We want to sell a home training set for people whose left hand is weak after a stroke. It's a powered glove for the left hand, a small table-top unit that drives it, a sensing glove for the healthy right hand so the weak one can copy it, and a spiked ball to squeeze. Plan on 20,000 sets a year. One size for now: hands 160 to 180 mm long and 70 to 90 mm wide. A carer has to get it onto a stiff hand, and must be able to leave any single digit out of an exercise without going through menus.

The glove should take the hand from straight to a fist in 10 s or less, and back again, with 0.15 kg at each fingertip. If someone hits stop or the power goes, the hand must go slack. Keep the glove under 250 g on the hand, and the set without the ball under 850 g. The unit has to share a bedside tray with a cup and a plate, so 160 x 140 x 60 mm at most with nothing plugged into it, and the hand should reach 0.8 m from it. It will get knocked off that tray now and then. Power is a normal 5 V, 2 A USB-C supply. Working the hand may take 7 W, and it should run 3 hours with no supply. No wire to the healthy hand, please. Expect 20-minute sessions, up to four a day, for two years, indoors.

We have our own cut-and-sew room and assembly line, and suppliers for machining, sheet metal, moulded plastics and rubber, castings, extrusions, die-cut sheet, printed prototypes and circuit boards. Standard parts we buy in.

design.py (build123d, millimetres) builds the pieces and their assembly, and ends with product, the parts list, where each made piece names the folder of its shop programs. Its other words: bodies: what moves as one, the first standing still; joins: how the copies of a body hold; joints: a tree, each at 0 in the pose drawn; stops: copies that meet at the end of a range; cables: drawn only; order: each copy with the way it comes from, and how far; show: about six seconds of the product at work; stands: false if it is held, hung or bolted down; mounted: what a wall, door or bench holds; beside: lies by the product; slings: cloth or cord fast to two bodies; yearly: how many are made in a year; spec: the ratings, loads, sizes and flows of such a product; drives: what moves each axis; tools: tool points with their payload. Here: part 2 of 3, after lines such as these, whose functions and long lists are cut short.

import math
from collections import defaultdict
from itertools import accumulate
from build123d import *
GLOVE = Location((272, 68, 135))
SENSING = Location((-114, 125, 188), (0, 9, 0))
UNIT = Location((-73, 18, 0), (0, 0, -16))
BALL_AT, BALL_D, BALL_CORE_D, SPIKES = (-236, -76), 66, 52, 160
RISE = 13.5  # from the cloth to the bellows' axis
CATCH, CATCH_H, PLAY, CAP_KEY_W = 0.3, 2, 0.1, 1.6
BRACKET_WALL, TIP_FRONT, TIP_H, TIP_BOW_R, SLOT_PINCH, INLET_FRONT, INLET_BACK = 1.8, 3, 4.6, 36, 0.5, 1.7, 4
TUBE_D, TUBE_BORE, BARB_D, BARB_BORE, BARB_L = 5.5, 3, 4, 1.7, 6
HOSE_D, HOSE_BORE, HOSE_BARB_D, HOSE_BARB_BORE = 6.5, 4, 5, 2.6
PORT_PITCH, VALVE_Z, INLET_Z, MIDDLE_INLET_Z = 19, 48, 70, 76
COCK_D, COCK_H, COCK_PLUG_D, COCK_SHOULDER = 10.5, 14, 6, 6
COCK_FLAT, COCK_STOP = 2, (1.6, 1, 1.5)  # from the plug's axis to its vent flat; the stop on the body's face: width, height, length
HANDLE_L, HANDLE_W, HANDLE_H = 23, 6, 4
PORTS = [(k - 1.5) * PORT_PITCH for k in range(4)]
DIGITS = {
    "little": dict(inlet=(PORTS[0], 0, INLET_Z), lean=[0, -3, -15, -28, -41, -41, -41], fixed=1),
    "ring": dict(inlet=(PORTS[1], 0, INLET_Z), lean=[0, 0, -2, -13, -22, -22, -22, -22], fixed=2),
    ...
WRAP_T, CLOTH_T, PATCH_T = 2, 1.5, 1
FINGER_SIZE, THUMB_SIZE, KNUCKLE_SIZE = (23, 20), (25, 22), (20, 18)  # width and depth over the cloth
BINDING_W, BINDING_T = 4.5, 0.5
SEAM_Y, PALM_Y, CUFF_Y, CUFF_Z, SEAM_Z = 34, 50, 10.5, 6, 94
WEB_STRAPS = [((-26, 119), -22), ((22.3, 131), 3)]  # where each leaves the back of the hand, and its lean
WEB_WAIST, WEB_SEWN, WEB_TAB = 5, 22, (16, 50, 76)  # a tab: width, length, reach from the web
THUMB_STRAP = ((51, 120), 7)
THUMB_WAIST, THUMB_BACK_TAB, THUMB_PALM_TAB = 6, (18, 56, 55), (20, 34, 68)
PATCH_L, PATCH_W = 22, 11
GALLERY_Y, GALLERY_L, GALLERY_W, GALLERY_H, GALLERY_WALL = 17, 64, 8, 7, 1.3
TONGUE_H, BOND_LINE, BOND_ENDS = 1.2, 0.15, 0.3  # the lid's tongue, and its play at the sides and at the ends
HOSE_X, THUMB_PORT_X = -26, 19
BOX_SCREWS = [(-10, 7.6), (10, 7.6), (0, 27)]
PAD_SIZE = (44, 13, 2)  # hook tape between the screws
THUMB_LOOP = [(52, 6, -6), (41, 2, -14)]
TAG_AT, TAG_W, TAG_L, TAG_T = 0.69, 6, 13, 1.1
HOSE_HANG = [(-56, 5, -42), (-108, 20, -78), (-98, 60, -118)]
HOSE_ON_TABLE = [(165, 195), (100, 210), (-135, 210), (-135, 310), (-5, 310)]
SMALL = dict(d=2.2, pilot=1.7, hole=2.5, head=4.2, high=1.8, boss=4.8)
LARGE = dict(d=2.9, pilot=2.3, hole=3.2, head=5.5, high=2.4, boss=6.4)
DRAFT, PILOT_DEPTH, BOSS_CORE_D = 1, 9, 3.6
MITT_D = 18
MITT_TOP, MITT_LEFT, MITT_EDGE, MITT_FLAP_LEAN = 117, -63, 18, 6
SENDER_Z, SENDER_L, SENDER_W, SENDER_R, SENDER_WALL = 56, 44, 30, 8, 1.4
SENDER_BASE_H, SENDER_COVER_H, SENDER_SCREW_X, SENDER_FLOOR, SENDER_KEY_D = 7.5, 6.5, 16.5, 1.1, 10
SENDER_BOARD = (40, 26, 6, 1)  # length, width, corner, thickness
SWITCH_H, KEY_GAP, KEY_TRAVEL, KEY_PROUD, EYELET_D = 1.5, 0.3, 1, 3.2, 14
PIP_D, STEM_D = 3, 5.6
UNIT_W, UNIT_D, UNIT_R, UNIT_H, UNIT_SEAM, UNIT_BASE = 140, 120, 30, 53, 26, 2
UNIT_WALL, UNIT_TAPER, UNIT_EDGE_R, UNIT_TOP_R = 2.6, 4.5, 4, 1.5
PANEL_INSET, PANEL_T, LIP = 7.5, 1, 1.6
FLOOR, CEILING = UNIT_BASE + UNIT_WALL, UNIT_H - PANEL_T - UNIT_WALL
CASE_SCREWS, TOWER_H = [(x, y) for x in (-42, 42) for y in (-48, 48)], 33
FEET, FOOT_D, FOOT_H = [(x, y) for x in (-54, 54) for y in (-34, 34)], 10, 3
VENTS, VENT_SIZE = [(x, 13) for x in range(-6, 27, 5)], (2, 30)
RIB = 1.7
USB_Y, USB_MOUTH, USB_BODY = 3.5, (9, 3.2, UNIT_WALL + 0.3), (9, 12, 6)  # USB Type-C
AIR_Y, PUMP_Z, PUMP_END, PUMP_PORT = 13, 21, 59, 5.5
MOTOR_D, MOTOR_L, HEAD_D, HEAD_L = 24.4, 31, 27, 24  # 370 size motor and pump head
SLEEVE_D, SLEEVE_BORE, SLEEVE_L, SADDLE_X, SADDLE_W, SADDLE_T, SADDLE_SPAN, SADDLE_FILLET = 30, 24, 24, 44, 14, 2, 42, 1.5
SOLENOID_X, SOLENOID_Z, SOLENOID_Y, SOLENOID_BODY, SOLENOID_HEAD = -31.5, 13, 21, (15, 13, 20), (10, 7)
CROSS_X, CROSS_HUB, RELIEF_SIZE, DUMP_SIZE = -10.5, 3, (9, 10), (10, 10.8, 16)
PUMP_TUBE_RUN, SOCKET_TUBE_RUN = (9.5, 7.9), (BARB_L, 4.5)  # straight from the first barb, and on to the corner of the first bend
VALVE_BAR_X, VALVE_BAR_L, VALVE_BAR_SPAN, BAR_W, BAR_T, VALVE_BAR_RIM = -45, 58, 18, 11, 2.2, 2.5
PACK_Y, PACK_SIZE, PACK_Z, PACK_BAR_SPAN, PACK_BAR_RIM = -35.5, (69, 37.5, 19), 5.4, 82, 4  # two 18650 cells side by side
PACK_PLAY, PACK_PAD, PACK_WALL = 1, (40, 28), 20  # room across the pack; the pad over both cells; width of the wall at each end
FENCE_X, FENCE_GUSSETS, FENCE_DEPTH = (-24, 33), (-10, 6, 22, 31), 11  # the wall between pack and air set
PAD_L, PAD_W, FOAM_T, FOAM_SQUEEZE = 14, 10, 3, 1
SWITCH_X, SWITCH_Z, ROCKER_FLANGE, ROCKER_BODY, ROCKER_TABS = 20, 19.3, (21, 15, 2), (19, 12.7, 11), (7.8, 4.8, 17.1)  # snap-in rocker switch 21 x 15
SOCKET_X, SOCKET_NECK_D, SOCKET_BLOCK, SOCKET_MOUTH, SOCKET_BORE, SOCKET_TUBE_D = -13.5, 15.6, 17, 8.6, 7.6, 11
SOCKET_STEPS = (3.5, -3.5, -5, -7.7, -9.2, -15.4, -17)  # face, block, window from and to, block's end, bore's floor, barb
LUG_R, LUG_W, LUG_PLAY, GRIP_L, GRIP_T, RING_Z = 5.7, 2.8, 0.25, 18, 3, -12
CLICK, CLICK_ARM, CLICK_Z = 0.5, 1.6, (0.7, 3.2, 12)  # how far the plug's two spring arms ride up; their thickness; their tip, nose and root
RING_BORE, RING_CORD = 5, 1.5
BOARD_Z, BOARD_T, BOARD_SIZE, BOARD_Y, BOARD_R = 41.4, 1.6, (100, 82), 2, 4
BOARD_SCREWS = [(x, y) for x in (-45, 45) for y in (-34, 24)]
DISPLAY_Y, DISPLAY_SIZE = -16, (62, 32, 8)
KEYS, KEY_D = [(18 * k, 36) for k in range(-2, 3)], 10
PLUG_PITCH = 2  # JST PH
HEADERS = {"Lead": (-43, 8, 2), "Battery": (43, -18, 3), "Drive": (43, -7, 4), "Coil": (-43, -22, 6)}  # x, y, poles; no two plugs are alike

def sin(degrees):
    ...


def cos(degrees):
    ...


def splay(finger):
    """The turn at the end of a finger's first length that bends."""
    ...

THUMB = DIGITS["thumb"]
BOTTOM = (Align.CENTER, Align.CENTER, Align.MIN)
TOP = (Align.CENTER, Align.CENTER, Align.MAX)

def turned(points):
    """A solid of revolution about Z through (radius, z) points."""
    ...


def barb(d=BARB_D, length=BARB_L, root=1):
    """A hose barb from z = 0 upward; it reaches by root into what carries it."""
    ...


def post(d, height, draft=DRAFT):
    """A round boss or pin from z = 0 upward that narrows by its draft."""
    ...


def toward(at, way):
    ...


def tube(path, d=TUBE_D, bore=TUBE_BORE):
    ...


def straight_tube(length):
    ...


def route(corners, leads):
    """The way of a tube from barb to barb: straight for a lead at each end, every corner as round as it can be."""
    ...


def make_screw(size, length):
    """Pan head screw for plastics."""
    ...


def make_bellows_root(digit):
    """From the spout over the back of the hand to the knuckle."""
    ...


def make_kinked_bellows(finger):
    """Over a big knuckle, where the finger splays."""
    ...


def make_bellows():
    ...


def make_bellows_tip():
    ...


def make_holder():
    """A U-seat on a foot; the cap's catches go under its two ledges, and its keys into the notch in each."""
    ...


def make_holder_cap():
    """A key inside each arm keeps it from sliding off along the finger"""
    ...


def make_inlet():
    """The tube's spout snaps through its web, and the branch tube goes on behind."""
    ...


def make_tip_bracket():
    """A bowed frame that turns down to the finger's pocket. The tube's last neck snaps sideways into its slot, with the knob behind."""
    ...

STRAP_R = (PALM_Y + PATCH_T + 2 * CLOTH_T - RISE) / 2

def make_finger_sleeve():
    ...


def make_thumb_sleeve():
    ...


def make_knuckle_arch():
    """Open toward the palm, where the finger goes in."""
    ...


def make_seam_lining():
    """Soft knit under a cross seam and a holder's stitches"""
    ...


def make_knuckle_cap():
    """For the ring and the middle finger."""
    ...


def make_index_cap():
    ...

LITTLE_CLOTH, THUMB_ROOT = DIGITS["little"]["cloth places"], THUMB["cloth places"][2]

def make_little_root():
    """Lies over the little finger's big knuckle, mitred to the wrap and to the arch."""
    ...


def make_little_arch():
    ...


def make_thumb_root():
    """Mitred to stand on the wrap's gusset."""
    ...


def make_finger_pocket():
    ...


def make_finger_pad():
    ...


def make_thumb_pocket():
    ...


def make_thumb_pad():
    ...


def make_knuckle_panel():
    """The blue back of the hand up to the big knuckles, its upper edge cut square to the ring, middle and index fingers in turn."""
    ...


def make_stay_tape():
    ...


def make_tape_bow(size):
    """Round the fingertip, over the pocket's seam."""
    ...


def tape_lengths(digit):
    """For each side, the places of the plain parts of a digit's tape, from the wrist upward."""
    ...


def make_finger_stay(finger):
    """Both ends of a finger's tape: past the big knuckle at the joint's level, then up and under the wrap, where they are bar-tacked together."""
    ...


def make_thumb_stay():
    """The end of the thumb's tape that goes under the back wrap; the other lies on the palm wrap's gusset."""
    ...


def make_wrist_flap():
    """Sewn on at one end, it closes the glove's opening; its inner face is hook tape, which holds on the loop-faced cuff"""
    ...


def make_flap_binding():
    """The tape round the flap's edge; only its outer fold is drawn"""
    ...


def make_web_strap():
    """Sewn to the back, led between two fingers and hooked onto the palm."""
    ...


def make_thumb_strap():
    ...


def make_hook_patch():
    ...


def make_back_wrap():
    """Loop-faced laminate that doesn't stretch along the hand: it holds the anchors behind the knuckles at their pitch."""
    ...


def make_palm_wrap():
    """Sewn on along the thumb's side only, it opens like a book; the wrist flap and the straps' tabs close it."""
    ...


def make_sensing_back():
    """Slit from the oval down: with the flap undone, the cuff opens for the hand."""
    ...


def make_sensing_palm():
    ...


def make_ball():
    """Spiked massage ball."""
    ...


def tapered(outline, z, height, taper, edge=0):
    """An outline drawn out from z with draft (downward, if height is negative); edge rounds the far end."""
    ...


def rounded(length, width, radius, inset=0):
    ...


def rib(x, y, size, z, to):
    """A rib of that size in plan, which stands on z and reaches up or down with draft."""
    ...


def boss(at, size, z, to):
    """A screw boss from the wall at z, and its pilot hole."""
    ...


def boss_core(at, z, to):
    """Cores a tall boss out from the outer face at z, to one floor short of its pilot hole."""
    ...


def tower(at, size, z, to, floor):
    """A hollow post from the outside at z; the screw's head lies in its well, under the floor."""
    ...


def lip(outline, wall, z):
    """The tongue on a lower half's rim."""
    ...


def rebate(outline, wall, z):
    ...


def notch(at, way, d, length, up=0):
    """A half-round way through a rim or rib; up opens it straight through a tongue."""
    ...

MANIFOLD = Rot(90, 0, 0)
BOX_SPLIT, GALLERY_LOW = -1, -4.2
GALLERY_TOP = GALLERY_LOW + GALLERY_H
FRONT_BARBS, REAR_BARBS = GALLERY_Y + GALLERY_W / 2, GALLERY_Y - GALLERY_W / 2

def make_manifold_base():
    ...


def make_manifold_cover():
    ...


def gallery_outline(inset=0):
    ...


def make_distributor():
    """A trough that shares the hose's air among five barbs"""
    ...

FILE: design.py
def make_distributor_lid():
    """Bonded with gap-filling acrylic on the rim and round its tongue"""
    tongue = Pos(0, GALLERY_Y) * rounded(GALLERY_L - 2 * (BOND_ENDS - BOND_LINE), GALLERY_W, 2, GALLERY_WALL + BOND_LINE)
    with BuildPart() as lid:
        add(tapered(gallery_outline(), GALLERY_TOP, GALLERY_WALL, DRAFT))
        add(tapered(tongue, GALLERY_TOP, -TONGUE_H, DRAFT))
    return lid.part


def make_manifold_pad():
    with BuildPart() as pad:
        extrude(rounded(*PAD_SIZE[:2], 4), amount=PAD_SIZE[2])
    return pad.part


def make_valve_body():
    """Stopcock with two barbs along z, the digit's toward +z; the plug's axis is y. A stop under the handle allows a quarter turn."""
    with BuildPart() as body:
        Cylinder(COCK_D / 2, COCK_H, rotation=(90, 0, 0))
        for way in (1, -1):
            with Locations(toward((0, 0, way * COCK_SHOULDER), (0, 0, way))):
                add(barb())
                Cylinder(TUBE_D / 2 - 0.3, 3, align=TOP)
        Cylinder(COCK_PLUG_D / 2, COCK_H, rotation=(90, 0, 0), mode=Mode.SUBTRACT)
        Cylinder(BARB_BORE / 2, 4 * BARB_L, mode=Mode.SUBTRACT)
        with Locations((0, -COCK_H / 2, COCK_PLUG_D / 2 + 0.5)):
            Box(*COCK_STOP, align=(Align.CENTER, Align.MAX, Align.MIN))
    return body.part


def make_valve_handle():
    face = Plane((0, -COCK_H / 2, 0), x_dir=(0, 0, 1), z_dir=(0, -1, 0))
    with BuildPart() as handle:
        with BuildSketch(face.offset(1.2)):
            SlotOverall(HANDLE_L, HANDLE_W)
        extrude(amount=HANDLE_H - 1.2, taper=8)
        with BuildSketch(face):
            Circle(COCK_D / 2)
        extrude(amount=HANDLE_H + 0.3)
        with BuildSketch(face.offset(HANDLE_H + 0.3)):
            Circle(COCK_PLUG_D / 2 - 0.5)
        extrude(amount=-1.5, mode=Mode.SUBTRACT)
        Cylinder(COCK_PLUG_D / 2, COCK_H, rotation=(90, 0, 0))
        with Locations(toward((0, COCK_H / 2, 0), (0, 1, 0))):
            Cone(COCK_PLUG_D / 2 + 0.5, COCK_PLUG_D / 2 - 0.5, 1.2, align=BOTTOM)
        Cylinder(BARB_BORE / 2, COCK_D, mode=Mode.SUBTRACT)
        with Locations((-COCK_FLAT, -1, 0)):  # the flat, which vents a shut digit past the plug's end
            Box(COCK_D, 2 * COCK_H, COCK_D, align=(Align.MAX, Align.MIN, Align.CENTER), mode=Mode.SUBTRACT)
        edge = -COCK_STOP[0] / 2 - PLAY
        with BuildSketch(face):  # the quarter in which the body's stop runs
            with Locations((edge, edge)):
                Rectangle(COCK_D, COCK_D, align=Align.MIN)
            Circle(COCK_PLUG_D / 2 + PLAY, mode=Mode.SUBTRACT)
        extrude(amount=COCK_STOP[1] + PLAY, mode=Mode.SUBTRACT)
    return handle.part


def make_manifold_tube():
    return straight_tube(VALVE_Z - COCK_SHOULDER - FRONT_BARBS)


def make_finger_tube(inlet=INLET_Z):
    return straight_tube(inlet - INLET_BACK - VALVE_Z - COCK_SHOULDER)


def make_middle_tube():
    return make_finger_tube(MIDDLE_INLET_Z)


def thumb_loop():
    valve = [(THUMB["valve"] * Pos(0, 0, -COCK_SHOULDER - run)).position for run in (0, 18)]
    return route([*valve, *THUMB_LOOP, (THUMB_PORT_X, 0, THUMB_LOOP[-1][2]), (THUMB_PORT_X, 0, REAR_BARBS)], (BARB_L, REAR_BARBS + 1))


def make_thumb_tube():
    return tube(thumb_loop())


def make_tag():
    with BuildPart() as tag:
        with BuildSketch():
            Circle(TUBE_D / 2 + TAG_T)
            Rectangle(TAG_L + TUBE_D / 2, TAG_T + 0.2, align=(Align.MIN, Align.CENTER))
            Circle(TUBE_D / 2 - PLAY, mode=Mode.SUBTRACT)
            Rectangle(TUBE_D, TUBE_D - 1.2, align=(Align.MAX, Align.CENTER), mode=Mode.SUBTRACT)
        extrude(amount=TAG_W / 2, both=True)
    return tag.part


SOCKET = Location(Plane((SOCKET_X, UNIT_D / 2, UNIT_SEAM), x_dir=(1, 0, 0), z_dir=(0, 1, 0)))


def make_hose():
    hanging = [(GLOVE * Pos(*p)).position for p in [(HOSE_X, 0, REAR_BARBS), (HOSE_X, 0, -16), *HOSE_HANG]]
    lying = [(*p, HOSE_D / 2) for p in HOSE_ON_TABLE]
    plug = [(UNIT * SOCKET * Pos(0, 0, GRIP_L + run)).position for run in (40, 0)]
    return tube(route(hanging + lying + plug, (REAR_BARBS + 2, 2 * BARB_L)), HOSE_D, HOSE_BORE)


# ================================================================ Pump unit
PACK_TOP = PACK_Z + PACK_SIZE[2]
PACK_BAR_Z = PACK_TOP + FOAM_T - FOAM_SQUEEZE
PACK_WALL_X = PACK_SIZE[0] / 2 + FOAM_T - FOAM_SQUEEZE
SOLENOID_TOP = SOLENOID_Z + SOLENOID_BODY[1] / 2
VALVE_BAR_Z = SOLENOID_TOP + FOAM_T - FOAM_SQUEEZE
SADDLE_SCREWS = [(SADDLE_X, AIR_Y + s * SADDLE_SPAN / 2) for s in (-1, 1)]
VALVE_SCREWS = [(VALVE_BAR_X, AIR_Y + s * VALVE_BAR_SPAN / 2) for s in (-1, 1)]
PACK_SCREWS = [(s * PACK_BAR_SPAN / 2, PACK_Y) for s in (-1, 1)]
FLOOR_BOSSES = [(at, z) for spots, z in ((SADDLE_SCREWS, PUMP_Z), (VALVE_SCREWS, VALVE_BAR_Z), (PACK_SCREWS, PACK_BAR_Z)) for at in spots]
USB_X, USB_Z = UNIT_WALL + 0.5 - UNIT_W / 2, UNIT_SEAM + USB_MOUTH[1] / 2
SOCKET_RIB_Y = UNIT_D / 2 + SOCKET_STEPS[4] - RIB / 2
SWITCH = Location(Plane((SWITCH_X, UNIT_D / 2 - (UNIT_SEAM - SWITCH_Z) * math.tan(math.radians(UNIT_TAPER)), SWITCH_Z), x_dir=(1, 0, 0),
                        z_dir=(0, cos(UNIT_TAPER), -sin(UNIT_TAPER))))


def unit_outline(inset=0):
    return rounded(UNIT_W, UNIT_D, UNIT_R, inset)


def socket_ways(up=0):
    return [notch((SOCKET_X, UNIT_D / 2 + 1, UNIT_SEAM), (0, -1, 0), SOCKET_NECK_D + PLAY, 5, up),
            notch((SOCKET_X, SOCKET_RIB_Y + 2, UNIT_SEAM), (0, -1, 0), SOCKET_TUBE_D + PLAY, 4)]


def socket_box(z, to):
    """A rib behind the socket and two beside it, which tie that to the wall and keep the socket from turning."""
    side, depth = (SOCKET_BLOCK + RIB) / 2 + PLAY, UNIT_D / 2 - SOCKET_RIB_Y
    return [rib(SOCKET_X, SOCKET_RIB_Y, (2 * side + RIB + 1, RIB), z, to), *(rib(SOCKET_X + s * side, SOCKET_RIB_Y + depth / 2, (RIB, depth), z, to) for s in (-1, 1))]


def usb_way():
    return Pos(-UNIT_W / 2 - 1, USB_Y - USB_MOUTH[0] / 2 - PLAY, UNIT_SEAM) * Solid.make_box(UNIT_WALL + 2, USB_MOUTH[0] + 2 * PLAY, USB_MOUTH[1] + PLAY)


def switch_way():
    """A notch in the lower shell's wall, which the upper shell's rim closes."""
    wide, high, _ = ROCKER_BODY
    return tapered(Pos(SWITCH_X, UNIT_D / 2 - UNIT_WALL) * rounded(wide + PLAY, 3 * UNIT_WALL, 0.5), SWITCH_Z - (high + PLAY) / 2, high + 2 * LIP, -0.6)


def lower_shell_skin():
    sunk = [tower(at, LARGE, UNIT_BASE, TOWER_H, 2.2)[1] for at in CASE_SCREWS]
    sunk += [Pos(*at, UNIT_BASE) * post(FOOT_D + 0.6, FOOT_H - UNIT_BASE, 5) for at in FEET]
    sunk += [tapered(Pos(*at) * rounded(*VENT_SIZE, 0.9), UNIT_BASE, UNIT_WALL, 3) for at in VENTS]
    sunk += [boss_core(at, UNIT_BASE, z) for at, z in FLOOR_BOSSES]
    return tapered(unit_outline(), UNIT_SEAM, UNIT_BASE - UNIT_SEAM, UNIT_TAPER, UNIT_EDGE_R), sunk


def pack_fence():
    """The wall that stops the pack toward the air set in a fall, and its gussets."""
    y, top = PACK_Y + (PACK_SIZE[1] + PACK_PLAY + RIB) / 2, PACK_TOP - 3
    with BuildPart() as fence:
        add([rib(x, y + FENCE_DEPTH / 2, (RIB, FENCE_DEPTH), FLOOR, top - 0.5) for x in FENCE_GUSSETS])
        split(bisect_by=Plane((0, y + FENCE_DEPTH, FLOOR + 2), z_dir=(0, top - FLOOR - 3, FENCE_DEPTH - 1.5)), keep=Keep.BOTTOM)
        add(rib(sum(FENCE_X) / 2, y, (FENCE_X[1] - FENCE_X[0], RIB), FLOOR, top))
    return fence.part


def make_lower_shell():
    skin, sunk = lower_shell_skin()
    bosses = [boss(at, LARGE, FLOOR, z) for at, z in FLOOR_BOSSES]
    ribs = [rib(SADDLE_X + s * 6, AIR_Y, (RIB, SLEEVE_D + 2), FLOOR, PUMP_Z - 6) for s in (-1, 1)]
    ribs += [rib(x, AIR_Y + s * SOLENOID_Y, (RIB, SOLENOID_BODY[0] + 3.4), FLOOR, SOLENOID_Z - 3.5) for x in (VALVE_BAR_X - 7, VALVE_BAR_X + 7) for s in (-1, 1)]
    ribs += [rib(x, PACK_Y - 1.7, (RIB, PACK_SIZE[1] + 6), FLOOR, PACK_Z + 9) for x in FENCE_GUSSETS[::2]]
    ribs += [rib(s * (PACK_WALL_X + RIB / 2), PACK_Y - 2.5, (RIB, PACK_WALL), FLOOR, PACK_TOP - 3) for s in (-1, 1)]
    ribs += [rib(USB_X + 6.5, USB_Y + s * 2.5, (16.5, RIB), FLOOR, USB_Z) for s in (-1, 1)]
    ribs += [*socket_box(FLOOR, UNIT_SEAM - 1), rib(SOCKET_X, SOCKET_RIB_Y + 4, (RIB, 8), FLOOR, UNIT_SEAM - SOCKET_BLOCK / 2)]
    seats = [notch((SADDLE_X - 10, AIR_Y, PUMP_Z), (1, 0, 0), SLEEVE_D - 0.4, 20)]
    seats += [tapered(Pos(VALVE_BAR_X, AIR_Y + s * SOLENOID_Y) * rounded(20, SOLENOID_BODY[0] + PLAY, 0.5), SOLENOID_Z - SOLENOID_BODY[1] / 2, 4,
              -DRAFT) for s in (-1, 1)]
    seats += [tapered(Pos(0, PACK_Y) * rounded(PACK_SIZE[0] - 6, PACK_SIZE[1] + PACK_PLAY, 0.5), PACK_Z, 10, -DRAFT)]
    seats += [tapered(Pos(USB_X + USB_BODY[0] / 2 - 2, USB_Y) * rounded(USB_BODY[0] + 4 + PLAY, USB_BODY[1], 0.5), USB_Z - USB_BODY[2] / 2, 4, -DRAFT)]
    with BuildPart() as frame_work:
        add(ribs)
        add(seats + socket_ways()[1:], mode=Mode.SUBTRACT)
        add(pack_fence())
        add(tapered(unit_outline(1), UNIT_SEAM + 4, FLOOR - UNIT_SEAM - 5, UNIT_TAPER, UNIT_EDGE_R - 1), mode=Mode.INTERSECT)
    with BuildPart() as shell:
        add(skin)
        add(tapered(unit_outline(UNIT_WALL), UNIT_SEAM, FLOOR - UNIT_SEAM, UNIT_TAPER, UNIT_EDGE_R - UNIT_WALL), mode=Mode.SUBTRACT)
        add(lip(unit_outline, UNIT_WALL, UNIT_SEAM))
        add([tower(at, LARGE, UNIT_BASE, TOWER_H, 2.2)[0] for at in CASE_SCREWS] + [solid for solid, _ in bosses])
        add(frame_work.part)
        add(sunk + [hole for _, hole in bosses] + [socket_ways(3)[0], usb_way(), switch_way()], mode=Mode.SUBTRACT)
    return shell.part


def upper_shell_skin():
    window = Pos(0, DISPLAY_Y) * rounded(DISPLAY_SIZE[0] + 1.2, DISPLAY_SIZE[1] + 1.2, 0.8)
    sunk = [tapered(unit_outline(PANEL_INSET - 0.2), UNIT_H, -PANEL_T, 3), tapered(window, UNIT_H - PANEL_T, -UNIT_WALL, 3)]
    sunk += [boss_core(at, UNIT_H - PANEL_T, TOWER_H) for at in CASE_SCREWS]
    return tapered(unit_outline(), UNIT_SEAM, UNIT_H - UNIT_SEAM, UNIT_TAPER, UNIT_TOP_R), sunk


def make_upper_shell():
    skin, sunk = upper_shell_skin()
    bosses = [boss(at, LARGE, CEILING, TOWER_H) for at in CASE_SCREWS] + [boss(at, SMALL, CEILING, BOARD_Z + BOARD_T) for at in BOARD_SCREWS]
    with BuildPart() as frame_work:
        add(rib(USB_X + 3, USB_Y, (9, RIB), CEILING, USB_Z + USB_BODY[2] / 2))
        add(socket_box(CEILING, UNIT_SEAM + LIP + 0.4))
        add(socket_ways()[1], mode=Mode.SUBTRACT)
        add(tapered(unit_outline(1), UNIT_SEAM, CEILING - UNIT_SEAM + 1, UNIT_TAPER), mode=Mode.INTERSECT)
    with BuildPart() as shell:
        add(skin)
        add(tapered(unit_outline(UNIT_WALL), UNIT_SEAM, CEILING - UNIT_SEAM, UNIT_TAPER, 1), mode=Mode.SUBTRACT)
        add(rebate(unit_outline, UNIT_WALL, UNIT_SEAM), mode=Mode.SUBTRACT)
        add([solid for solid, _ in bosses] + [frame_work.part])
        with Locations(*((*at, CEILING) for at in KEYS)):  # rings that centre the key springs
            Cylinder(KEY_D / 2 + 1.5, 2, align=TOP)
            Cylinder(KEY_D / 2 + 0.3, 2, align=TOP, mode=Mode.SUBTRACT)
        add(sunk + [hole for _, hole in bosses] + [socket_ways()[0], usb_way()], mode=Mode.SUBTRACT)
    return shell.part


def make_top_panel():
    """Smoked sheet over the display and the five touch keys."""
    with BuildPart() as panel:
        extrude(unit_outline(PANEL_INSET), amount=PANEL_T)
    return panel.part


def make_foot():
    return turned([(0, 0), (0, -FOOT_H), (FOOT_D / 2 - 0.8, -FOOT_H), (FOOT_D / 2, 0)])


# ================================================================ Air set, supply and controls inside the unit
PUMP = Location(Plane((PUMP_END, AIR_Y, PUMP_Z), x_dir=(0, 1, 0), z_dir=(-1, 0, 0)))
PUMP_L = MOTOR_L + HEAD_L
SOLENOIDS = [Location(Plane((SOLENOID_X, AIR_Y + s * SOLENOID_Y, SOLENOID_Z), x_dir=(0, 1, 0), z_dir=(1, 0, 0))) for s in (1, -1)]
FRONT_PORT, COMMON_PORT = Pos(0, 0, SOLENOID_HEAD[1] / 2), toward((0, SOLENOID_HEAD[0] / 2, 0), (0, 1, 0))
CROSS = Pos(CROSS_X, AIR_Y, SOLENOID_Z)
LINK_L = 2 * BARB_L + 1
HUB_PITCH = LINK_L + 2 * CROSS_HUB
DUMP_X = CROSS_X - HUB_PITCH - CROSS_HUB - LINK_L
DUMP = Location(Plane((DUMP_X, AIR_Y, SOLENOID_Z), x_dir=(0, 1, 0), z_dir=(1, 0, 0)))
CROSS_WAYS = [(0, 1, 0), (0, -1, 0), (0, 0, 1), (-1, 0, 0)]  # to the front ports of the pressure valve and the suction valve, and to the upper and the rear tee
TEE_WAYS = [(0, 1, 0), (0, -1, 0), (0, 0, -1)]  # the upper tee's to the glove, the relief valve and the cross; the rear tee's to the cross, the dump valve and the vacuum valve
TEES = [CROSS * Pos(0, 0, HUB_PITCH), CROSS * Location(Plane((-HUB_PITCH, 0, 0), x_dir=(0, 1, 0), z_dir=(0, 0, -1)))]


def make_pump():
    """Motor, eccentric housing and diaphragm head; outlet toward +x, inlet toward -x."""
    motor, head = MOTOR_D / 2, HEAD_D / 2
    with BuildPart() as pump:
        add(turned([(0, -1.5), (3.2, -1.5), (3.2, 0), (motor - 0.6, 0), (motor, 0.6), (motor, MOTOR_L), (head - 0.5, MOTOR_L), (head, MOTOR_L + 0.5),
            (head, PUMP_L - 9),
                    (head - 0.5, PUMP_L - 9), (head - 0.5, PUMP_L - 8), (head, PUMP_L - 8), (head, PUMP_L - 1), (head - 1, PUMP_L), (0, PUMP_L)]))
        with Locations((8.5, 0, 0), (-8.5, 0, 0)):
            Box(0.5, 2.5, 3, align=TOP)
        with Locations((PUMP_PORT, 0, PUMP_L), (-PUMP_PORT, 0, PUMP_L)):
            add(barb())
            Cylinder(BARB_BORE / 2, 2 * BARB_L, mode=Mode.SUBTRACT)
    return pump.part


def make_pump_sleeve():
    """EPDM of 40 Shore A; stretched over the motor, its wall is squeezed by an eighth between saddle and cradle."""
    with BuildPart() as sleeve:
        Cylinder(SLEEVE_D / 2, SLEEVE_L)
        Cylinder(SLEEVE_BORE / 2, SLEEVE_L, mode=Mode.SUBTRACT)
    return sleeve.part


def saddle_room():
    return notch((-SADDLE_W, 0, 0), (1, 0, 0), SLEEVE_D - 0.4, 2 * SADDLE_W)


def make_pump_saddle():
    with BuildPart() as saddle:
        with BuildSketch(Plane.YZ) as side:
            Circle(SLEEVE_D / 2 - 0.2 + SADDLE_T)
            Rectangle(SADDLE_SPAN + 10, SADDLE_T, align=(Align.CENTER, Align.MIN))
            fillet(side.vertices().group_by(Axis.Y)[-1].sort_by(Axis.X)[1:-1], SADDLE_FILLET)
        extrude(amount=SADDLE_W, both=True)
        add(tapered(rounded(SADDLE_W, SADDLE_SPAN + 8, 3), 0, SLEEVE_D, DRAFT), mode=Mode.INTERSECT)
        add(saddle_room(), mode=Mode.SUBTRACT)
        with GridLocations(0, SADDLE_SPAN, 1, 2):
            Cylinder(LARGE["hole"] / 2, 2 * SADDLE_T, mode=Mode.SUBTRACT)
    return saddle.part


def make_solenoid_valve():
    """3/2 valve, drawn without power. The side port, over the frame's flat, is the common one and takes the pump; the front port takes the glove's line.
    Off, the plunger shuts the front port and the side port is open to the vent behind; on, it shuts the vent and joins side and front."""
    (wide, high, long), (head_d, head_l) = SOLENOID_BODY, SOLENOID_HEAD
    with BuildPart() as valve:
        with Locations((0, 0, -head_l / 2 - long / 2)):
            Box(wide, high, long)
            Box(wide, high - 2, long - 2.4, mode=Mode.SUBTRACT)
            Cylinder(high / 2 - 1.2, long)
        Cylinder(head_d / 2, head_l)
        Cylinder(1.5, head_l / 2 + long + 2.5, align=TOP)
        with Locations(FRONT_PORT):
            add(barb())
            Cylinder(BARB_BORE / 2, BARB_L, align=BOTTOM, mode=Mode.SUBTRACT)
        with Locations(COMMON_PORT):
            add(barb())
            Cylinder(BARB_BORE / 2, 2 * BARB_L, mode=Mode.SUBTRACT)
        Cylinder(head_d / 4, head_l / 2, mode=Mode.SUBTRACT)
        Cylinder(BARB_BORE / 2, head_l + long, align=TOP, mode=Mode.SUBTRACT)
    return valve.part


def make_dump_valve():
    """2/2 valve, open without power: glove port in front, vent behind."""
    wide, high, long = DUMP_SIZE
    with BuildPart() as valve:
        Box(wide, high, long, align=TOP)
        with Locations((0, 0, -long / 2)):
            Box(wide, high - 2, long - 4, mode=Mode.SUBTRACT)
        Cylinder(high / 2 - 1.2, long, align=TOP)
        Cylinder(1.5, long + 1.5, align=TOP)
        add(barb())
        Cylinder(BARB_BORE / 2, 2 * BARB_L, mode=Mode.SUBTRACT)
    return valve.part


def fitting(ways):
    with BuildPart() as hub:
        Box(2 * CROSS_HUB, 2 * CROSS_HUB, 2 * CROSS_HUB)
        with Locations(*(toward(Vector(way) * CROSS_HUB, way) for way in ways)):
            add(barb())
        with Locations(*(toward((0, 0, 0), way) for way in ways)):
            Cylinder(BARB_BORE / 2, 2 * BARB_L, align=BOTTOM, mode=Mode.SUBTRACT)
    return hub.part


def make_cross():
    """Joins the front ports of both solenoid valves and the two tees of the glove's line."""
    return fitting(CROSS_WAYS)


def make_tee():
    return fitting(TEE_WAYS)


def make_relief_valve():
    """The vacuum valve has the same case, and opens inward."""
    d, long = RELIEF_SIZE
    with BuildPart() as valve:
        add(turned([(0, 0), (d / 2 - 1, 0), (d / 2, -1), (d / 2, 2 - long), (d / 2 - 1.2, 2 - long), (d / 2 - 1.2, -long), (1, -long), (1, 2 - long),
            (0, 2 - long)]))
        add(barb())
        Cylinder(BARB_BORE / 2, 2 * BARB_L, mode=Mode.SUBTRACT)
    return valve.part


def make_link_tube():
    return straight_tube(LINK_L)


def make_solenoid_tube():
    """From the cross to a solenoid valve's front port."""
    port = (SOLENOIDS[0] * FRONT_PORT).position - CROSS.position
    return tube(route([(0, CROSS_HUB, 0), (0, SOLENOID_Y, 0), port], (BARB_L, BARB_L)))


def twice_bent_tube(start, end, run):
    """From one barb to another; the second bend begins where the first ends, and runs out at the far barb's tip."""
    (lead, reach), out, back = run, start.z_axis.direction, end.z_axis.direction
    a, b = start.position + out * lead, end.position + back * BARB_L
    corner = a + out * reach
    span = b - corner
    far_corner = b + back * (span.length ** 2 - reach ** 2) / (2 * (reach - span.dot(back)))
    first = Edge.make_tangent_arc(a, out, corner + (far_corner - corner).normalized() * reach)
    return tube(Wire([Edge.make_line(start.position, a), first, Edge.make_tangent_arc(first @ 1, first % 1, b), Edge.make_line(b, end.position)]))


def pump_tube(side):
    """From a port of the pump to its solenoid valve's common port."""
    return twice_bent_tube(PUMP * Pos(side * PUMP_PORT, 0, PUMP_L), SOLENOIDS[side < 0] * COMMON_PORT, PUMP_TUBE_RUN)


def make_pressure_tube():
    return pump_tube(1)


def make_suction_tube():
    return pump_tube(-1)


def make_socket_tube():
    return twice_bent_tube(TEES[0] * toward((0, CROSS_HUB, 0), TEE_WAYS[0]), SOCKET * toward((0, 0, SOCKET_STEPS[-1]), (0, 0, -1)), SOCKET_TUBE_RUN)


def clamp_bar(fields, span, rim):
    """A plate of one or more fields (length, width) with a rim round them."""
    def outline(inset=0):
        with BuildSketch() as plan:
            for size in fields:
                add(rounded(*size, 2, inset))
        return plan.sketch

    with BuildPart() as bar:
        add(tapered(outline(), 0, BAR_T + rim, DRAFT))
        add(tapered(outline(1.6), BAR_T + rim, -rim, 2), mode=Mode.SUBTRACT)
        with GridLocations(span, 0, 2, 1):
            Cylinder(LARGE["hole"] / 2, 2 * BAR_T, mode=Mode.SUBTRACT)
    return bar.part


def make_valve_bar():
    return clamp_bar([(VALVE_BAR_L, BAR_W)], VALVE_BAR_SPAN, VALVE_BAR_RIM)


def make_battery_bar():
    return clamp_bar([(PACK_BAR_SPAN + BAR_W, BAR_W), (PACK_PAD[0] + 1, PACK_PAD[1] + 1)], PACK_BAR_SPAN, PACK_BAR_RIM)


def make_battery():
    long, wide, high = PACK_SIZE
    with BuildPart() as pack:
        with BuildSketch(Plane.YZ):
            with Locations((0, high / 2)):
                SlotOverall(wide, high)
        extrude(amount=long / 2, both=True)
        chamfer(pack.faces().filter_by(Axis.X).edges(), 0.8)
    return pack.part


def foam_pad(length, width):
    """Self-adhesive; under a bar and at the pack's ends it is squeezed by a third."""
    with BuildPart() as pad:
        extrude(rounded(length, width, 2), amount=FOAM_T)
    return pad.part


def make_battery_pad():
    return foam_pad(*PACK_PAD)


def make_valve_pad():
    return foam_pad(PAD_L, PAD_W)


def make_power_switch():
    """Snap-in rocker switch; the panel's face is at z = 0, and a clip at each end goes behind the wall."""
    (wide, high, deep), (tabs_w, tabs_h, tabs_z), flange = ROCKER_BODY, ROCKER_TABS, ROCKER_FLANGE[2]
    with BuildPart() as switch:
        Box(*ROCKER_FLANGE, align=BOTTOM)
        Box(wide, high, deep, align=TOP)
        with GridLocations(tabs_w - 0.8, 0, 2, 1):
            Box(0.8, tabs_h, tabs_z, align=TOP)
        with BuildSketch(Plane.XZ):
            Polygon((-8.3, flange), (8.3, flange), (8.3, flange + 3.1), (0, flange + 1.1), (-8.3, flange + 1.1), align=None)
        extrude(amount=5, both=True)
        with BuildSketch(Plane.XZ):
            clip = Polygon((wide / 2, -UNIT_WALL - 0.05), (wide / 2, -deep), (wide / 2 + 0.6, -UNIT_WALL - 0.05), align=None)
            mirror(clip, Plane.YZ)
        extrude(amount=3, both=True)
    return switch.part


def make_power_socket():
    """USB-C receptacle in a small body with two leads; the mouth faces -x."""
    with BuildPart() as socket:
        Box(*USB_BODY, align=(Align.MIN, Align.CENTER, Align.CENTER))
        with BuildSketch(Plane.YZ):
            SlotOverall(*USB_MOUTH[:2])
        extrude(amount=-USB_MOUTH[2])
        with BuildSketch(Plane.YZ.offset(-USB_MOUTH[2])):
            SlotOverall(8.34, 2.56)  # USB Type-C opening and tongue
            Rectangle(6.7, 0.7, mode=Mode.SUBTRACT)
        extrude(amount=6.2, mode=Mode.SUBTRACT)
    return socket.part

CLICK_R, GRIP_W = SOCKET_NECK_D / 2 - 2 * PLAY - CLICK, SOCKET_NECK_D + 2 * (0.2 + CLICK_ARM)


def socket_window(side):
    """The quarter in which one of the plug's lugs turns: one wall stops it at the entry slot, the other where it is locked."""
    _, _, front, back, *_ = SOCKET_STEPS
    with BuildPart() as window:
        with BuildSketch(Plane.XZ):
            with Locations((side * (LUG_R - LUG_W) / 2, (front + back) / 2)):
                Rectangle(LUG_R + LUG_W + 2 * LUG_PLAY, front - back)
        extrude(amount=2 * SOCKET_BLOCK, dir=(0, side, 0), taper=-0.6)
    return window.part


def socket_bore():
    face, _, front, back, _, floor, root = SOCKET_STEPS
    with BuildPart() as bore:
        add(Rot(0, 0, 90) * turned([(0, face), (SOCKET_MOUTH / 2 + 0.6, face), (SOCKET_MOUTH / 2 + 0.1, face - 0.5), (SOCKET_MOUTH / 2, back - 0.4),
            (SOCKET_BORE / 2 + 0.02, back - 1.8), (SOCKET_BORE / 2 - 0.04, floor),
                    (BARB_BORE / 2 + 0.1, floor), (BARB_BORE / 2, root - BARB_L), (0, root - BARB_L)]))
        for side in (-1, 1):
            slot = Pos(-side * LUG_W / 2, side * (LUG_R + 0.4) / 2) * rounded(LUG_W + 2 * LUG_PLAY + 0.1, LUG_R + 0.4, 0.2)
            add(tapered(slot, face, front - face - 0.5, 0.6))
    return bore.part


def make_air_socket():
    """Twist-lock socket, caught in the seam between the shells; grooves on its neck mark locked and open"""
    face, block, _, _, end, _, root = SOCKET_STEPS
    with BuildPart() as socket:
        add(Pos(0, 0, block) * post(SOCKET_NECK_D, face - block))
        with BuildSketch(Plane.XY.offset(face)):
            with PolarLocations(CLICK_R - PLAY + 1.1, 4):
                RegularPolygon(1.1, 4)
        extrude(amount=-face, taper=DRAFT, mode=Mode.SUBTRACT)
        add(tapered(rounded(SOCKET_BLOCK, SOCKET_BLOCK, 1), block, end - block, 0.6))
        with Locations(toward((0, 0, end), (0, 0, -1))):
            add(post(SOCKET_TUBE_D, end - root))
        with Locations(toward((0, 0, root), (0, 0, -1))):
            add(barb())
        add([socket_bore(), socket_window(1), socket_window(-1)], mode=Mode.SUBTRACT)
    return socket.part


def plug_bores():
    """The way through the plug widens from its middle to each end."""
    return [toward((0, 0, SOCKET_STEPS[0]), (0, 0, way)) * post(HOSE_BARB_BORE - 0.3, 2.5 * GRIP_L, -0.5) for way in (1, -1)]


def make_hose_plug():
    """Pushed in with its lugs upright and turned a quarter to the right, where it stops and its arms click home; an O-ring 5 x 1.5 seals it"""
    face, _, front, back, _, floor, _ = SOCKET_STEPS
    r, root, half = SOCKET_BORE / 2 - 0.12, RING_BORE / 2 + 0.08, 0.7 * RING_CORD
    tip, nose, arm_root = CLICK_Z
    with BuildPart() as plug:
        add(turned([(0, floor + 0.6), (r - 0.5, floor + 0.6), (r, floor + 1.1), (r, RING_Z - half), (root, RING_Z - half), (root, RING_Z + half), (r, RING_Z + half),
                    (r, back - 0.6), (SOCKET_MOUTH / 2 - 0.15, back), (SOCKET_MOUTH / 2 - 0.15, face), (LUG_R + 0.4, face), (LUG_R + 0.3, face + 2),
                    (r + 0.3, face + 2.5), (r, GRIP_L), (0, GRIP_L)]))
        with BuildSketch(Plane.XY.offset(front - 0.15)):
            with PolarLocations(0, 2):
                Rectangle(LUG_R, LUG_W, align=Align.MIN)
            Circle(LUG_R, mode=Mode.INTERSECT)
        extrude(amount=back - front + 0.5)
        with BuildSketch(Plane.XZ) as grip:
            with Locations((0, tip)):
                Rectangle(GRIP_W, GRIP_L - 1 - tip, align=(Align.CENTER, Align.MIN))
            fillet(grip.vertices().group_by(Axis.Y)[-1], 3)
            RectangleRounded(GRIP_W - 2 * CLICK_ARM, 2 * arm_root, 1, mode=Mode.SUBTRACT)
        extrude(amount=GRIP_T / 2, both=True)
        with BuildSketch(Plane.XY.offset(tip)) as noses:
            with PolarLocations(CLICK_R + 1.1, 2):
                RegularPolygon(1.1, 4)
            fillet(noses.vertices(), 0.25)
        extrude(amount=nose - tip)
        with Locations((0, 0, GRIP_L)):
            add(barb(HOSE_BARB_D))
        add(plug_bores(), mode=Mode.SUBTRACT)
    return plug.part


def make_o_ring():
    with BuildPart() as ring:
        Torus((RING_BORE + RING_CORD) / 2, RING_CORD / 2)
    return ring.part


def make_control_board():
    with BuildPart() as board:
        with BuildSketch():
            with Locations((0, BOARD_Y)):
                RectangleRounded(*BOARD_SIZE, BOARD_R)
            with Locations(*BOARD_SCREWS):
                Circle(2.7 / 2, mode=Mode.SUBTRACT)
        extrude(amount=BOARD_T)
    return board.part


def make_display():
    long, wide, high = DISPLAY_SIZE
    with BuildPart() as display:
        Box(long, wide, high - 2.5, align=BOTTOM)
        Box(long - 2, wide - 4, high, align=BOTTOM)
    return display.part


def make_key_spring():
    """Carries a touch key's field from the board up to the top."""
    high = CEILING - BOARD_Z - BOARD_T
    with BuildPart() as spring:
        Cylinder(KEY_D / 2, high, align=BOTTOM)
        Cylinder(KEY_D / 2 - 0.5, high, align=BOTTOM, mode=Mode.SUBTRACT)
    return spring.part


def make_lead_socket(poles):
    """JST PH header under the board, with its key slot."""
    long = PLUG_PITCH * poles + 1.9
    with BuildPart() as socket:
        Box(4.5, long, 6, align=TOP)
        with Locations((0, 0, -1.5)):
            Box(3.5, long - 1, 5, align=TOP, mode=Mode.SUBTRACT)
            Box(3, 1.2, 5, align=(Align.MIN, Align.CENTER, Align.MAX), mode=Mode.SUBTRACT)
    return socket.part


def make_lead_plug(poles):
    long = PLUG_PITCH * poles + 1.9
    with BuildPart() as plug:
        with Locations((0, 0, -1.5)):
            Box(3.54, long - 1, 4.5, align=TOP)
            Box(2.2, 1, 4.5, align=(Align.MIN, Align.CENTER, Align.MAX))
        with Locations((0, 0, -6)):
            Box(4.5, long, 2, align=TOP)
    return plug.part


# ================================================================ Sender in the sensing glove's palm
SENDER = Location((0, MITT_D, SENDER_Z), (-90, 0, 0))
SENDER_SCREWS = [(s * SENDER_SCREW_X, 0) for s in (-1, 1)]
SENDER_DECK, SENDER_H = SENDER_BASE_H - SENDER_BOARD[3], SENDER_BASE_H + SENDER_COVER_H


def sender_outline(inset=0):
    return rounded(SENDER_L, SENDER_W, SENDER_R, inset)


def sender_base_skin():
    return tapered(sender_outline(), SENDER_BASE_H, -SENDER_BASE_H, 2, 1.6), [tower(at, SMALL, 0, SENDER_DECK, SENDER_FLOOR)[1] for at in SENDER_SCREWS]


def make_sender_base():
    skin, sunk = sender_base_skin()
    with BuildPart() as base:
        add(skin)
        add(tapered(sender_outline(SENDER_WALL), SENDER_BASE_H, SENDER_WALL - SENDER_BASE_H, 2, 0.5), mode=Mode.SUBTRACT)
        add([tower(at, SMALL, 0, SENDER_DECK, SENDER_FLOOR)[0] for at in SENDER_SCREWS])
        add([rib(s * (SENDER_L / 2 - SENDER_WALL - 0.6), 0, (2.2, 4), SENDER_WALL - 0.2, SENDER_DECK - 0.3) for s in (-1, 1)])
        add(sunk, mode=Mode.SUBTRACT)
    return base.part


def sender_cover_skin():
    return tapered(sender_outline(), SENDER_BASE_H, SENDER_COVER_H, 2, 1.6), [Pos(0, 0, SENDER_H - SENDER_WALL) * Solid.make_cylinder(SENDER_KEY_D / 2 + 0.2,
        SENDER_WALL)]


def make_sender_cover():
    skin, sunk = sender_cover_skin()
    bosses = [boss(at, SMALL, SENDER_H - SENDER_WALL, SENDER_BASE_H) for at in SENDER_SCREWS]
    with BuildPart() as cover:
        add(skin)
        add(tapered(sender_outline(SENDER_WALL), SENDER_BASE_H, SENDER_COVER_H - SENDER_WALL, 2, 0.5), mode=Mode.SUBTRACT)
        add([solid for solid, _ in bosses])
        add(sunk + [hole for _, hole in bosses], mode=Mode.SUBTRACT)
    return cover.part


def make_sender_key():
    """Silicone of 70 Shore A. The closing fingers press its short pip onto the switch, which trips after 0.7 of the key's travel and returns it;
    the stem gives for the rest, until the skirt stops on the board."""
    r, roof, top, pip = SENDER_KEY_D / 2, SENDER_COVER_H - SENDER_WALL, SENDER_COVER_H + KEY_PROUD, SWITCH_H + KEY_GAP
    return turned([(0, pip), (PIP_D / 2, pip), (STEM_D / 2, pip + 1.3), (STEM_D / 2 + 0.1, roof + 1), (r - 1, roof + 1), (r - 1, roof - 1), (r + 0.4, roof - 1.6),
                  (r + 0.5, KEY_TRAVEL), (r + 1.8, KEY_TRAVEL), (r + 1.7, roof), (r, roof), (r, top - 0.5), (r - 0.5, top), (0, top)])


def make_sender_board():
    with BuildPart() as board:
        with BuildSketch():
            RectangleRounded(*SENDER_BOARD[:3])
            with Locations(*SENDER_SCREWS):
                Circle(2.7 / 2, mode=Mode.SUBTRACT)
        extrude(amount=SENDER_BOARD[3])
    return board.part


def pocket_last(wall=0):
    return tapered(sender_outline(-wall - PLAY), -2, SENDER_H + wall + 2, 0, 1.6 + wall)


def make_sender_pocket():
    """Stretch cloth with an eye for the key; the sender comes out through its narrow mouth for a new cell."""
    with BuildPart() as pocket:
        add(pocket_last(CLOTH_T))
        add(pocket_last(), mode=Mode.SUBTRACT)
        Cylinder(EYELET_D / 2, 4 * SENDER_H, mode=Mode.SUBTRACT)
        split(bisect_by=Plane.XY)
        split(bisect_by=Plane.XZ.offset(SENDER_W / 2 - 2), keep=Keep.BOTTOM)
    return pocket.part


# ================================================================ Every copy of the pieces that repeat
def flat_on(x, y, z, lean):
    """For cloth that lies along the hand: X toward the fingers, Y toward the palm."""
    return GLOVE * Location(Plane((x, y, z), x_dir=(sin(lean), 0, cos(lean)), z_dir=(-cos(lean), 0, sin(lean))))


def patch_under(strap, y, reach):
    return strap * Pos(PATCH_L / 2 + 6 - reach, y, 0) * Rot(90, 0, 0)


def screwed_down(spots, z, base=UNIT):
    return [base * Pos(*at, z) for at in spots]


def screwed_up(spots, z, base=UNIT):
    return [base * Pos(*at, z) * Rot(180, 0, 0) for at in spots]


PLACES = defaultdict(list)
FINGER_END = ["Finger sleeve", "Finger sleeve", "Finger pocket"]
STALL_PIECES = {"little": ["Little root", "Little arch", *FINGER_END], "ring": ["Knuckle cap", "Knuckle arch", *FINGER_END],
                "middle": ["Knuckle cap", "Knuckle arch", *FINGER_END], "index": ["Index cap", "Knuckle arch", *FINGER_END],
                "thumb": ["Thumb sleeve", "Thumb sleeve", "Thumb pocket"]}


def copy(piece, place):
    PLACES[piece].append(GLOVE * place)
    return f"{piece}-{len(PLACES[piece])}"


def dress(name, digit):
    """Names the copies along one digit: its anchors and caps, and for each length that bends its parts of bellows, cloth and tape."""
    fixed, anchors, lengths, kind = digit["fixed"], digit["anchors"], digit["lengths"], "Thumb" if digit is THUMB else "Finger"
    bending = digit["cloth places"][fixed:]
    if STALL_PIECES[name][0].endswith("cap"):
        bending[0] = bending[1]
    kinks = {"little": ["Kinked bellows"] * 2, "thumb": []}.get(name, ["Knuckle bellows"])
    kinked = [copy(piece, place * Rot(0, 0, 180 * (splay(digit) > 0))) for piece, place in zip(kinks, lengths[fixed:])]
    digit["bellows"] = [f"{name.title()} bellows-1", *kinked, *(copy("Bellows", place) for place in lengths[fixed + len(kinks):-1]), copy("Bellows tip", lengths[-1])]
    digit["holders"] = [copy("Inlet", anchors[0]), *(copy("Holder", place) for place in anchors[1:-1]), copy("Tip bracket", anchors[-1])]
    digit["caps"] = [copy("Holder cap", place) for place in anchors[1:-1]]
    digit["cloth"] = [copy(piece, place) for piece, place in zip(STALL_PIECES[name], bending)]
    digit["pad"] = copy(f"{kind} pad", bending[-1])
    digit["linings"] = [copy("Seam lining", place * Pos(0, RISE + CLOTH_T, 0)) for place in anchors[fixed + 1:-1]]
    digit["stay"] = [f"{name.title()} stay-1"]
    digit["tapes"] = [[copy("Stay tape", place) for place in pair] for pair in zip(*tape_lengths(digit))] + [[copy(f"{kind} bow", bending[-1])]]


for each in DIGITS.items():
    dress(*each)
VALVES = [GLOVE * digit["valve"] for digit in DIGITS.values()]
WEBS = [flat_on(x, RISE - CLOTH_T, z, lean) for (x, z), lean in WEB_STRAPS]
THUMB_WEB = flat_on(THUMB_STRAP[0][0], RISE - CLOTH_T, THUMB_STRAP[0][1], THUMB_STRAP[1])
PATCHES = [*(patch_under(web, 2 * STRAP_R - CLOTH_T, WEB_TAB[2]) for web in WEBS), patch_under(THUMB_WEB, 2 * STRAP_R - CLOTH_T, THUMB_PALM_TAB[2])]
FACINGS = [place * Pos(0, 0, -CLOTH_T - PATCH_T) for place in PATCHES] + [patch_under(THUMB_WEB, 0, THUMB_BACK_TAB[2])]
TAG = Location(Plane(thumb_loop() @ TAG_AT, x_dir=(thumb_loop() % TAG_AT).cross(Vector(0, 1, 0)), z_dir=thumb_loop() % TAG_AT))
LINKS = [UNIT * hub * toward(Vector(way) * CROSS_HUB, way) for hub, ways in ((CROSS, CROSS_WAYS[2:]), (TEES[0], TEE_WAYS[1:2]), (TEES[1], TEE_WAYS[1:])) for way in ways]
FLAPS = [GLOVE * Pos(0, PALM_Y + WRAP_T, CUFF_Z + BINDING_W) * Rot(0, 0, 180), SENSING * Pos(0, -MITT_D - WRAP_T, 3) * Rot(0, MITT_FLAP_LEAN, 0)]
END_PADS = [UNIT * Location(Plane((s * PACK_WALL_X, PACK_Y, PACK_Z + PACK_SIZE[2] / 2), x_dir=(0, 1, 0), z_dir=(-s, 0, 0))) for s in (-1, 1)]
SOCKETS = {poles: UNIT * Pos(x, y, BOARD_Z) for x, y, poles in HEADERS.values()}
BOARD_TOP = BOARD_Z + BOARD_T
SMALL_SCREWS = (screwed_up(BOX_SCREWS, BOX_SPLIT - 1.6, GLOVE * MANIFOLD) + screwed_up(BOARD_SCREWS, BOARD_Z) + screwed_up(SENDER_SCREWS, SENDER_DECK - SENDER_FLOOR,
                SENSING * SENDER))
LARGE_SCREWS = (screwed_down(SADDLE_SCREWS, PUMP_Z + SADDLE_T) + screwed_down(VALVE_SCREWS, VALVE_BAR_Z + BAR_T) + screwed_down(PACK_SCREWS,
                PACK_BAR_Z + BAR_T) + screwed_up(CASE_SCREWS, TOWER_H - 2.2))

if __name__ == "__main__":
    bellows, holder, cap, inlet, tip = make_bellows(), make_holder(), make_holder_cap(), make_inlet(), make_tip_bracket()
    arch, knuckle_cap, finger_sleeve, finger_pocket = make_knuckle_arch(), make_knuckle_cap(), make_finger_sleeve(), make_finger_pocket()
    kinked_bellows, knuckle_bellows, bellows_tip = make_kinked_bellows(DIGITS["little"]), make_kinked_bellows(DIGITS["middle"]), make_bellows_tip()
    finger_pad, lining, stay_tape, bow = make_finger_pad(), make_seam_lining(), make_stay_tape(), make_tape_bow(FINGER_SIZE)
    thumb_sleeve, web_strap, patch, flap, binding = make_thumb_sleeve(), make_web_strap(), make_hook_patch(), make_wrist_flap(), make_flap_binding()
    cock, handle, finger_tube, manifold_tube, link = make_valve_body(), make_valve_handle(), make_finger_tube(), make_manifold_tube(), make_link_tube()
    solenoid, relief, foot, key_spring = make_solenoid_valve(), make_relief_valve(), make_foot(), make_key_spring()
    solenoid_tube, tee = make_solenoid_tube(), make_tee()
    small_screw, large_screw, valve_pad = make_screw(SMALL, 6.5), make_screw(LARGE, 9.5), make_valve_pad()
    assembly = Compound(children=[
        GLOVE * Pos(0, SEAM_Y, 0) * make_back_wrap(),  # Back wrap-1
        GLOVE * Pos(0, SEAM_Y, 0) * make_palm_wrap(),  # Palm wrap-1
        *[place * flap for place in FLAPS],  # Wrist flap
        *[place * Pos(0, -BINDING_T, 0) * binding for place in FLAPS],  # Flap binding
        GLOVE * Pos(0, RISE, 0) * make_knuckle_panel(),  # Knuckle panel-1
        GLOVE * THUMB_ROOT * make_thumb_root(),  # Thumb root-1
        PLACES["Little root"][0] * make_little_root(),  # Little root-1
        PLACES["Little arch"][0] * make_little_arch(),  # Little arch-1
        *[place * knuckle_cap for place in PLACES["Knuckle cap"]],  # Knuckle cap
        PLACES["Index cap"][0] * make_index_cap(),  # Index cap-1
        *[place * arch for place in PLACES["Knuckle arch"]],  # Knuckle arch
        *[place * finger_sleeve for place in PLACES["Finger sleeve"]],  # Finger sleeve
        *[place * finger_pocket for place in PLACES["Finger pocket"]],  # Finger pocket
        *[place * thumb_sleeve for place in PLACES["Thumb sleeve"]],  # Thumb sleeve
        PLACES["Thumb pocket"][0] * make_thumb_pocket(),  # Thumb pocket-1
        *[place * finger_pad for place in PLACES["Finger pad"]],  # Finger pad
        PLACES["Thumb pad"][0] * make_thumb_pad(),  # Thumb pad-1
        *[place * lining for place in PLACES["Seam lining"]],  # Seam lining
        GLOVE * make_finger_stay(DIGITS["little"]),  # Little stay-1
        GLOVE * make_finger_stay(DIGITS["ring"]),  # Ring stay-1
        GLOVE * make_finger_stay(DIGITS["middle"]),  # Middle stay-1
        GLOVE * make_finger_stay(DIGITS["index"]),  # Index stay-1
        GLOVE * make_thumb_stay(),  # Thumb stay-1
        *[place * stay_tape for place in PLACES["Stay tape"]],  # Stay tape
        *[place * bow for place in PLACES["Finger bow"]],  # Finger bow
        PLACES["Thumb bow"][0] * make_tape_bow(THUMB_SIZE),  # Thumb bow-1
        *[place * web_strap for place in WEBS],  # Web strap
        THUMB_WEB * make_thumb_strap(),  # Thumb strap-1
        *[place * patch for place in PATCHES],  # Hook patch
        *[place * patch for place in FACINGS],  # Tab facing
        *[place * inlet for place in PLACES["Inlet"]],  # Inlet
        GLOVE * make_bellows_root(DIGITS["little"]),  # Little bellows-1
        GLOVE * make_bellows_root(DIGITS["ring"]),  # Ring bellows-1
        GLOVE * make_bellows_root(DIGITS["middle"]),  # Middle bellows-1
        GLOVE * make_bellows_root(DIGITS["index"]),  # Index bellows-1
        GLOVE * make_bellows_root(THUMB),  # Thumb bellows-1
        *[place * kinked_bellows for place in PLACES["Kinked bellows"]],  # Kinked bellows
        *[place * knuckle_bellows for place in PLACES["Knuckle bellows"]],  # Knuckle bellows
        *[place * bellows for place in PLACES["Bellows"]],  # Bellows
        *[place * bellows_tip for place in PLACES["Bellows tip"]],  # Bellows tip
        *[place * holder for place in PLACES["Holder"]],  # Holder
        *[place * cap for place in PLACES["Holder cap"]],  # Holder cap
        *[place * tip for place in PLACES["Tip bracket"]],  # Tip bracket
        *[place * cock for place in VALVES],  # Valve body
        *[place * handle for place in VALVES],  # Valve handle
        *[place * Pos(0, 0, COCK_SHOULDER) * finger_tube for place in VALVES[:2] + VALVES[3:]],  # Finger tube
        VALVES[2] * Pos(0, 0, COCK_SHOULDER) * make_middle_tube(),  # Middle tube-1
        *[GLOVE * Pos(x, 0, FRONT_BARBS) * manifold_tube for x in PORTS],  # Manifold tube
        GLOVE * make_thumb_tube(),  # Thumb tube-1
        GLOVE * TAG * make_tag(),  # Tag-1
        GLOVE * MANIFOLD * make_manifold_base(),  # Manifold base-1
        GLOVE * MANIFOLD * make_manifold_cover(),  # Manifold cover-1
        GLOVE * MANIFOLD * make_distributor(),  # Distributor-1
        GLOVE * MANIFOLD * make_distributor_lid(),  # Distributor lid-1
        GLOVE * MANIFOLD * Pos(0, GALLERY_Y, -CUFF_Y) * make_manifold_pad(),  # Manifold pad-1
        Location() * make_hose(),  # Hose-1
        UNIT * SOCKET * make_hose_plug(),  # Hose plug-1
        UNIT * SOCKET * Pos(0, 0, RING_Z) * make_o_ring(),  # O-ring-1
        UNIT * SOCKET * make_air_socket(),  # Air socket-1
        UNIT * make_lower_shell(),  # Lower shell-1
        UNIT * make_upper_shell(),  # Upper shell-1
        UNIT * Pos(0, 0, UNIT_H - PANEL_T) * make_top_panel(),  # Top panel-1
        *[UNIT * Pos(*at, FOOT_H) * foot for at in FEET],  # Foot
        UNIT * PUMP * make_pump(),  # Pump-1
        UNIT * PUMP * Pos(0, 0, PUMP_END - SADDLE_X) * make_pump_sleeve(),  # Pump sleeve-1
        UNIT * Pos(SADDLE_X, AIR_Y, PUMP_Z) * make_pump_saddle(),  # Pump saddle-1
        *[UNIT * place * solenoid for place in SOLENOIDS],  # Solenoid valve
        UNIT * Pos(VALVE_BAR_X, AIR_Y, VALVE_BAR_Z) * Rot(0, 0, 90) * make_valve_bar(),  # Valve bar-1
        *[UNIT * Pos(VALVE_BAR_X, AIR_Y + s * SOLENOID_Y, VALVE_BAR_Z - FOAM_T) * Rot(0, 0, 90) * valve_pad for s in (-1, 1)],  # Valve pad
        UNIT * Pos(DUMP_X - DUMP_SIZE[2] / 2, AIR_Y, FLOOR) * valve_pad,  # Valve pad-3
        UNIT * DUMP * make_dump_valve(),  # Dump valve-1
        UNIT * CROSS * make_cross(),  # Cross-1
        *[place * link for place in LINKS],  # Link tube
        *[UNIT * CROSS * Rot(turn, 0, 0) * solenoid_tube for turn in (0, 180)],  # Solenoid tube
        *[UNIT * place * tee for place in TEES],  # Tee
        LINKS[2] * Pos(0, 0, LINK_L) * Rot(180, 0, 0) * relief,  # Relief valve-1
        LINKS[4] * Pos(0, 0, LINK_L) * Rot(180, 0, 0) * relief,  # Vacuum valve-1
        UNIT * make_pressure_tube(),  # Pressure tube-1
        UNIT * make_suction_tube(),  # Suction tube-1
        UNIT * make_socket_tube(),  # Socket tube-1
        UNIT * Pos(0, PACK_Y, PACK_Z) * make_battery(),  # Battery-1
        UNIT * Pos(0, PACK_Y, PACK_BAR_Z - FOAM_T) * make_battery_pad(),  # Battery pad-1
        UNIT * Pos(0, PACK_Y, PACK_BAR_Z) * make_battery_bar(),  # Battery bar-1
        *[place * valve_pad for place in END_PADS],  # End pad
        UNIT * Pos(USB_X, USB_Y, USB_Z) * make_power_socket(),  # Power socket-1
        UNIT * SWITCH * make_power_switch(),  # Power switch-1
        UNIT * Pos(0, 0, BOARD_Z) * make_control_board(),  # Control board-1
        UNIT * Pos(0, DISPLAY_Y, BOARD_TOP) * make_display(),  # Display-1
        *[UNIT * Pos(*at, BOARD_TOP) * key_spring for at in KEYS],  # Key spring
        SOCKETS[2] * make_lead_socket(2),  # Lead socket-1
        SOCKETS[2] * make_lead_plug(2),  # Lead plug-1
        SOCKETS[3] * make_lead_socket(3),  # Battery socket-1
        SOCKETS[3] * make_lead_plug(3),  # Battery plug-1
        SOCKETS[4] * make_lead_socket(4),  # Drive socket-1
        SOCKETS[4] * make_lead_plug(4),  # Drive plug-1
        SOCKETS[6] * make_lead_socket(6),  # Coil socket-1
        SOCKETS[6] * make_lead_plug(6),  # Coil plug-1
        SENSING * make_sensing_back(),  # Sensing back-1
        SENSING * make_sensing_palm(),  # Sensing palm-1
        SENSING * SENDER * make_sender_base(),  # Sender base-1
        SENSING * SENDER * make_sender_cover(),  # Sender cover-1
        SENSING * SENDER * Pos(0, 0, SENDER_DECK) * make_sender_board(),  # Sender board-1
        SENSING * SENDER * Pos(0, 0, SENDER_BASE_H) * make_sender_key(),  # Sender key-1
        SENSING * SENDER * make_sender_pocket(),  # Sender pocket-1
        *[place * small_screw for place in SMALL_SCREWS],  # Small screw
        *[place * large_screw for place in LARGE_SCREWS],  # Large screw
        Pos(*BALL_AT, BALL_D / 2) * make_ball(),  # Ball-1
    ])


# ================================================================ The product
def made(name, material, finish, **more):
    return {name: {"folder": name.lower().replace(" ", "_"), "material": material, "finish": finish, **more}}


def bought(name, what, finish, material, **more):
    return {name: {"bought": what, "finish": finish, "material": material, **more}}


def some(piece, *numbers):
    return [f"{piece}-{n}" for n in numbers]


def put(copies, way, travel, base=Location()):
    return {"put": [copies] if isinstance(copies, str) else copies, "from": direction(base, way), "travel": travel}


def point(base, *at):
    return [round(v, 3) for v in (base * Pos(*at)).position]


def direction(base, way):
    return [round(v, 5) for v in (base * Pos(*way)).position - base.position]
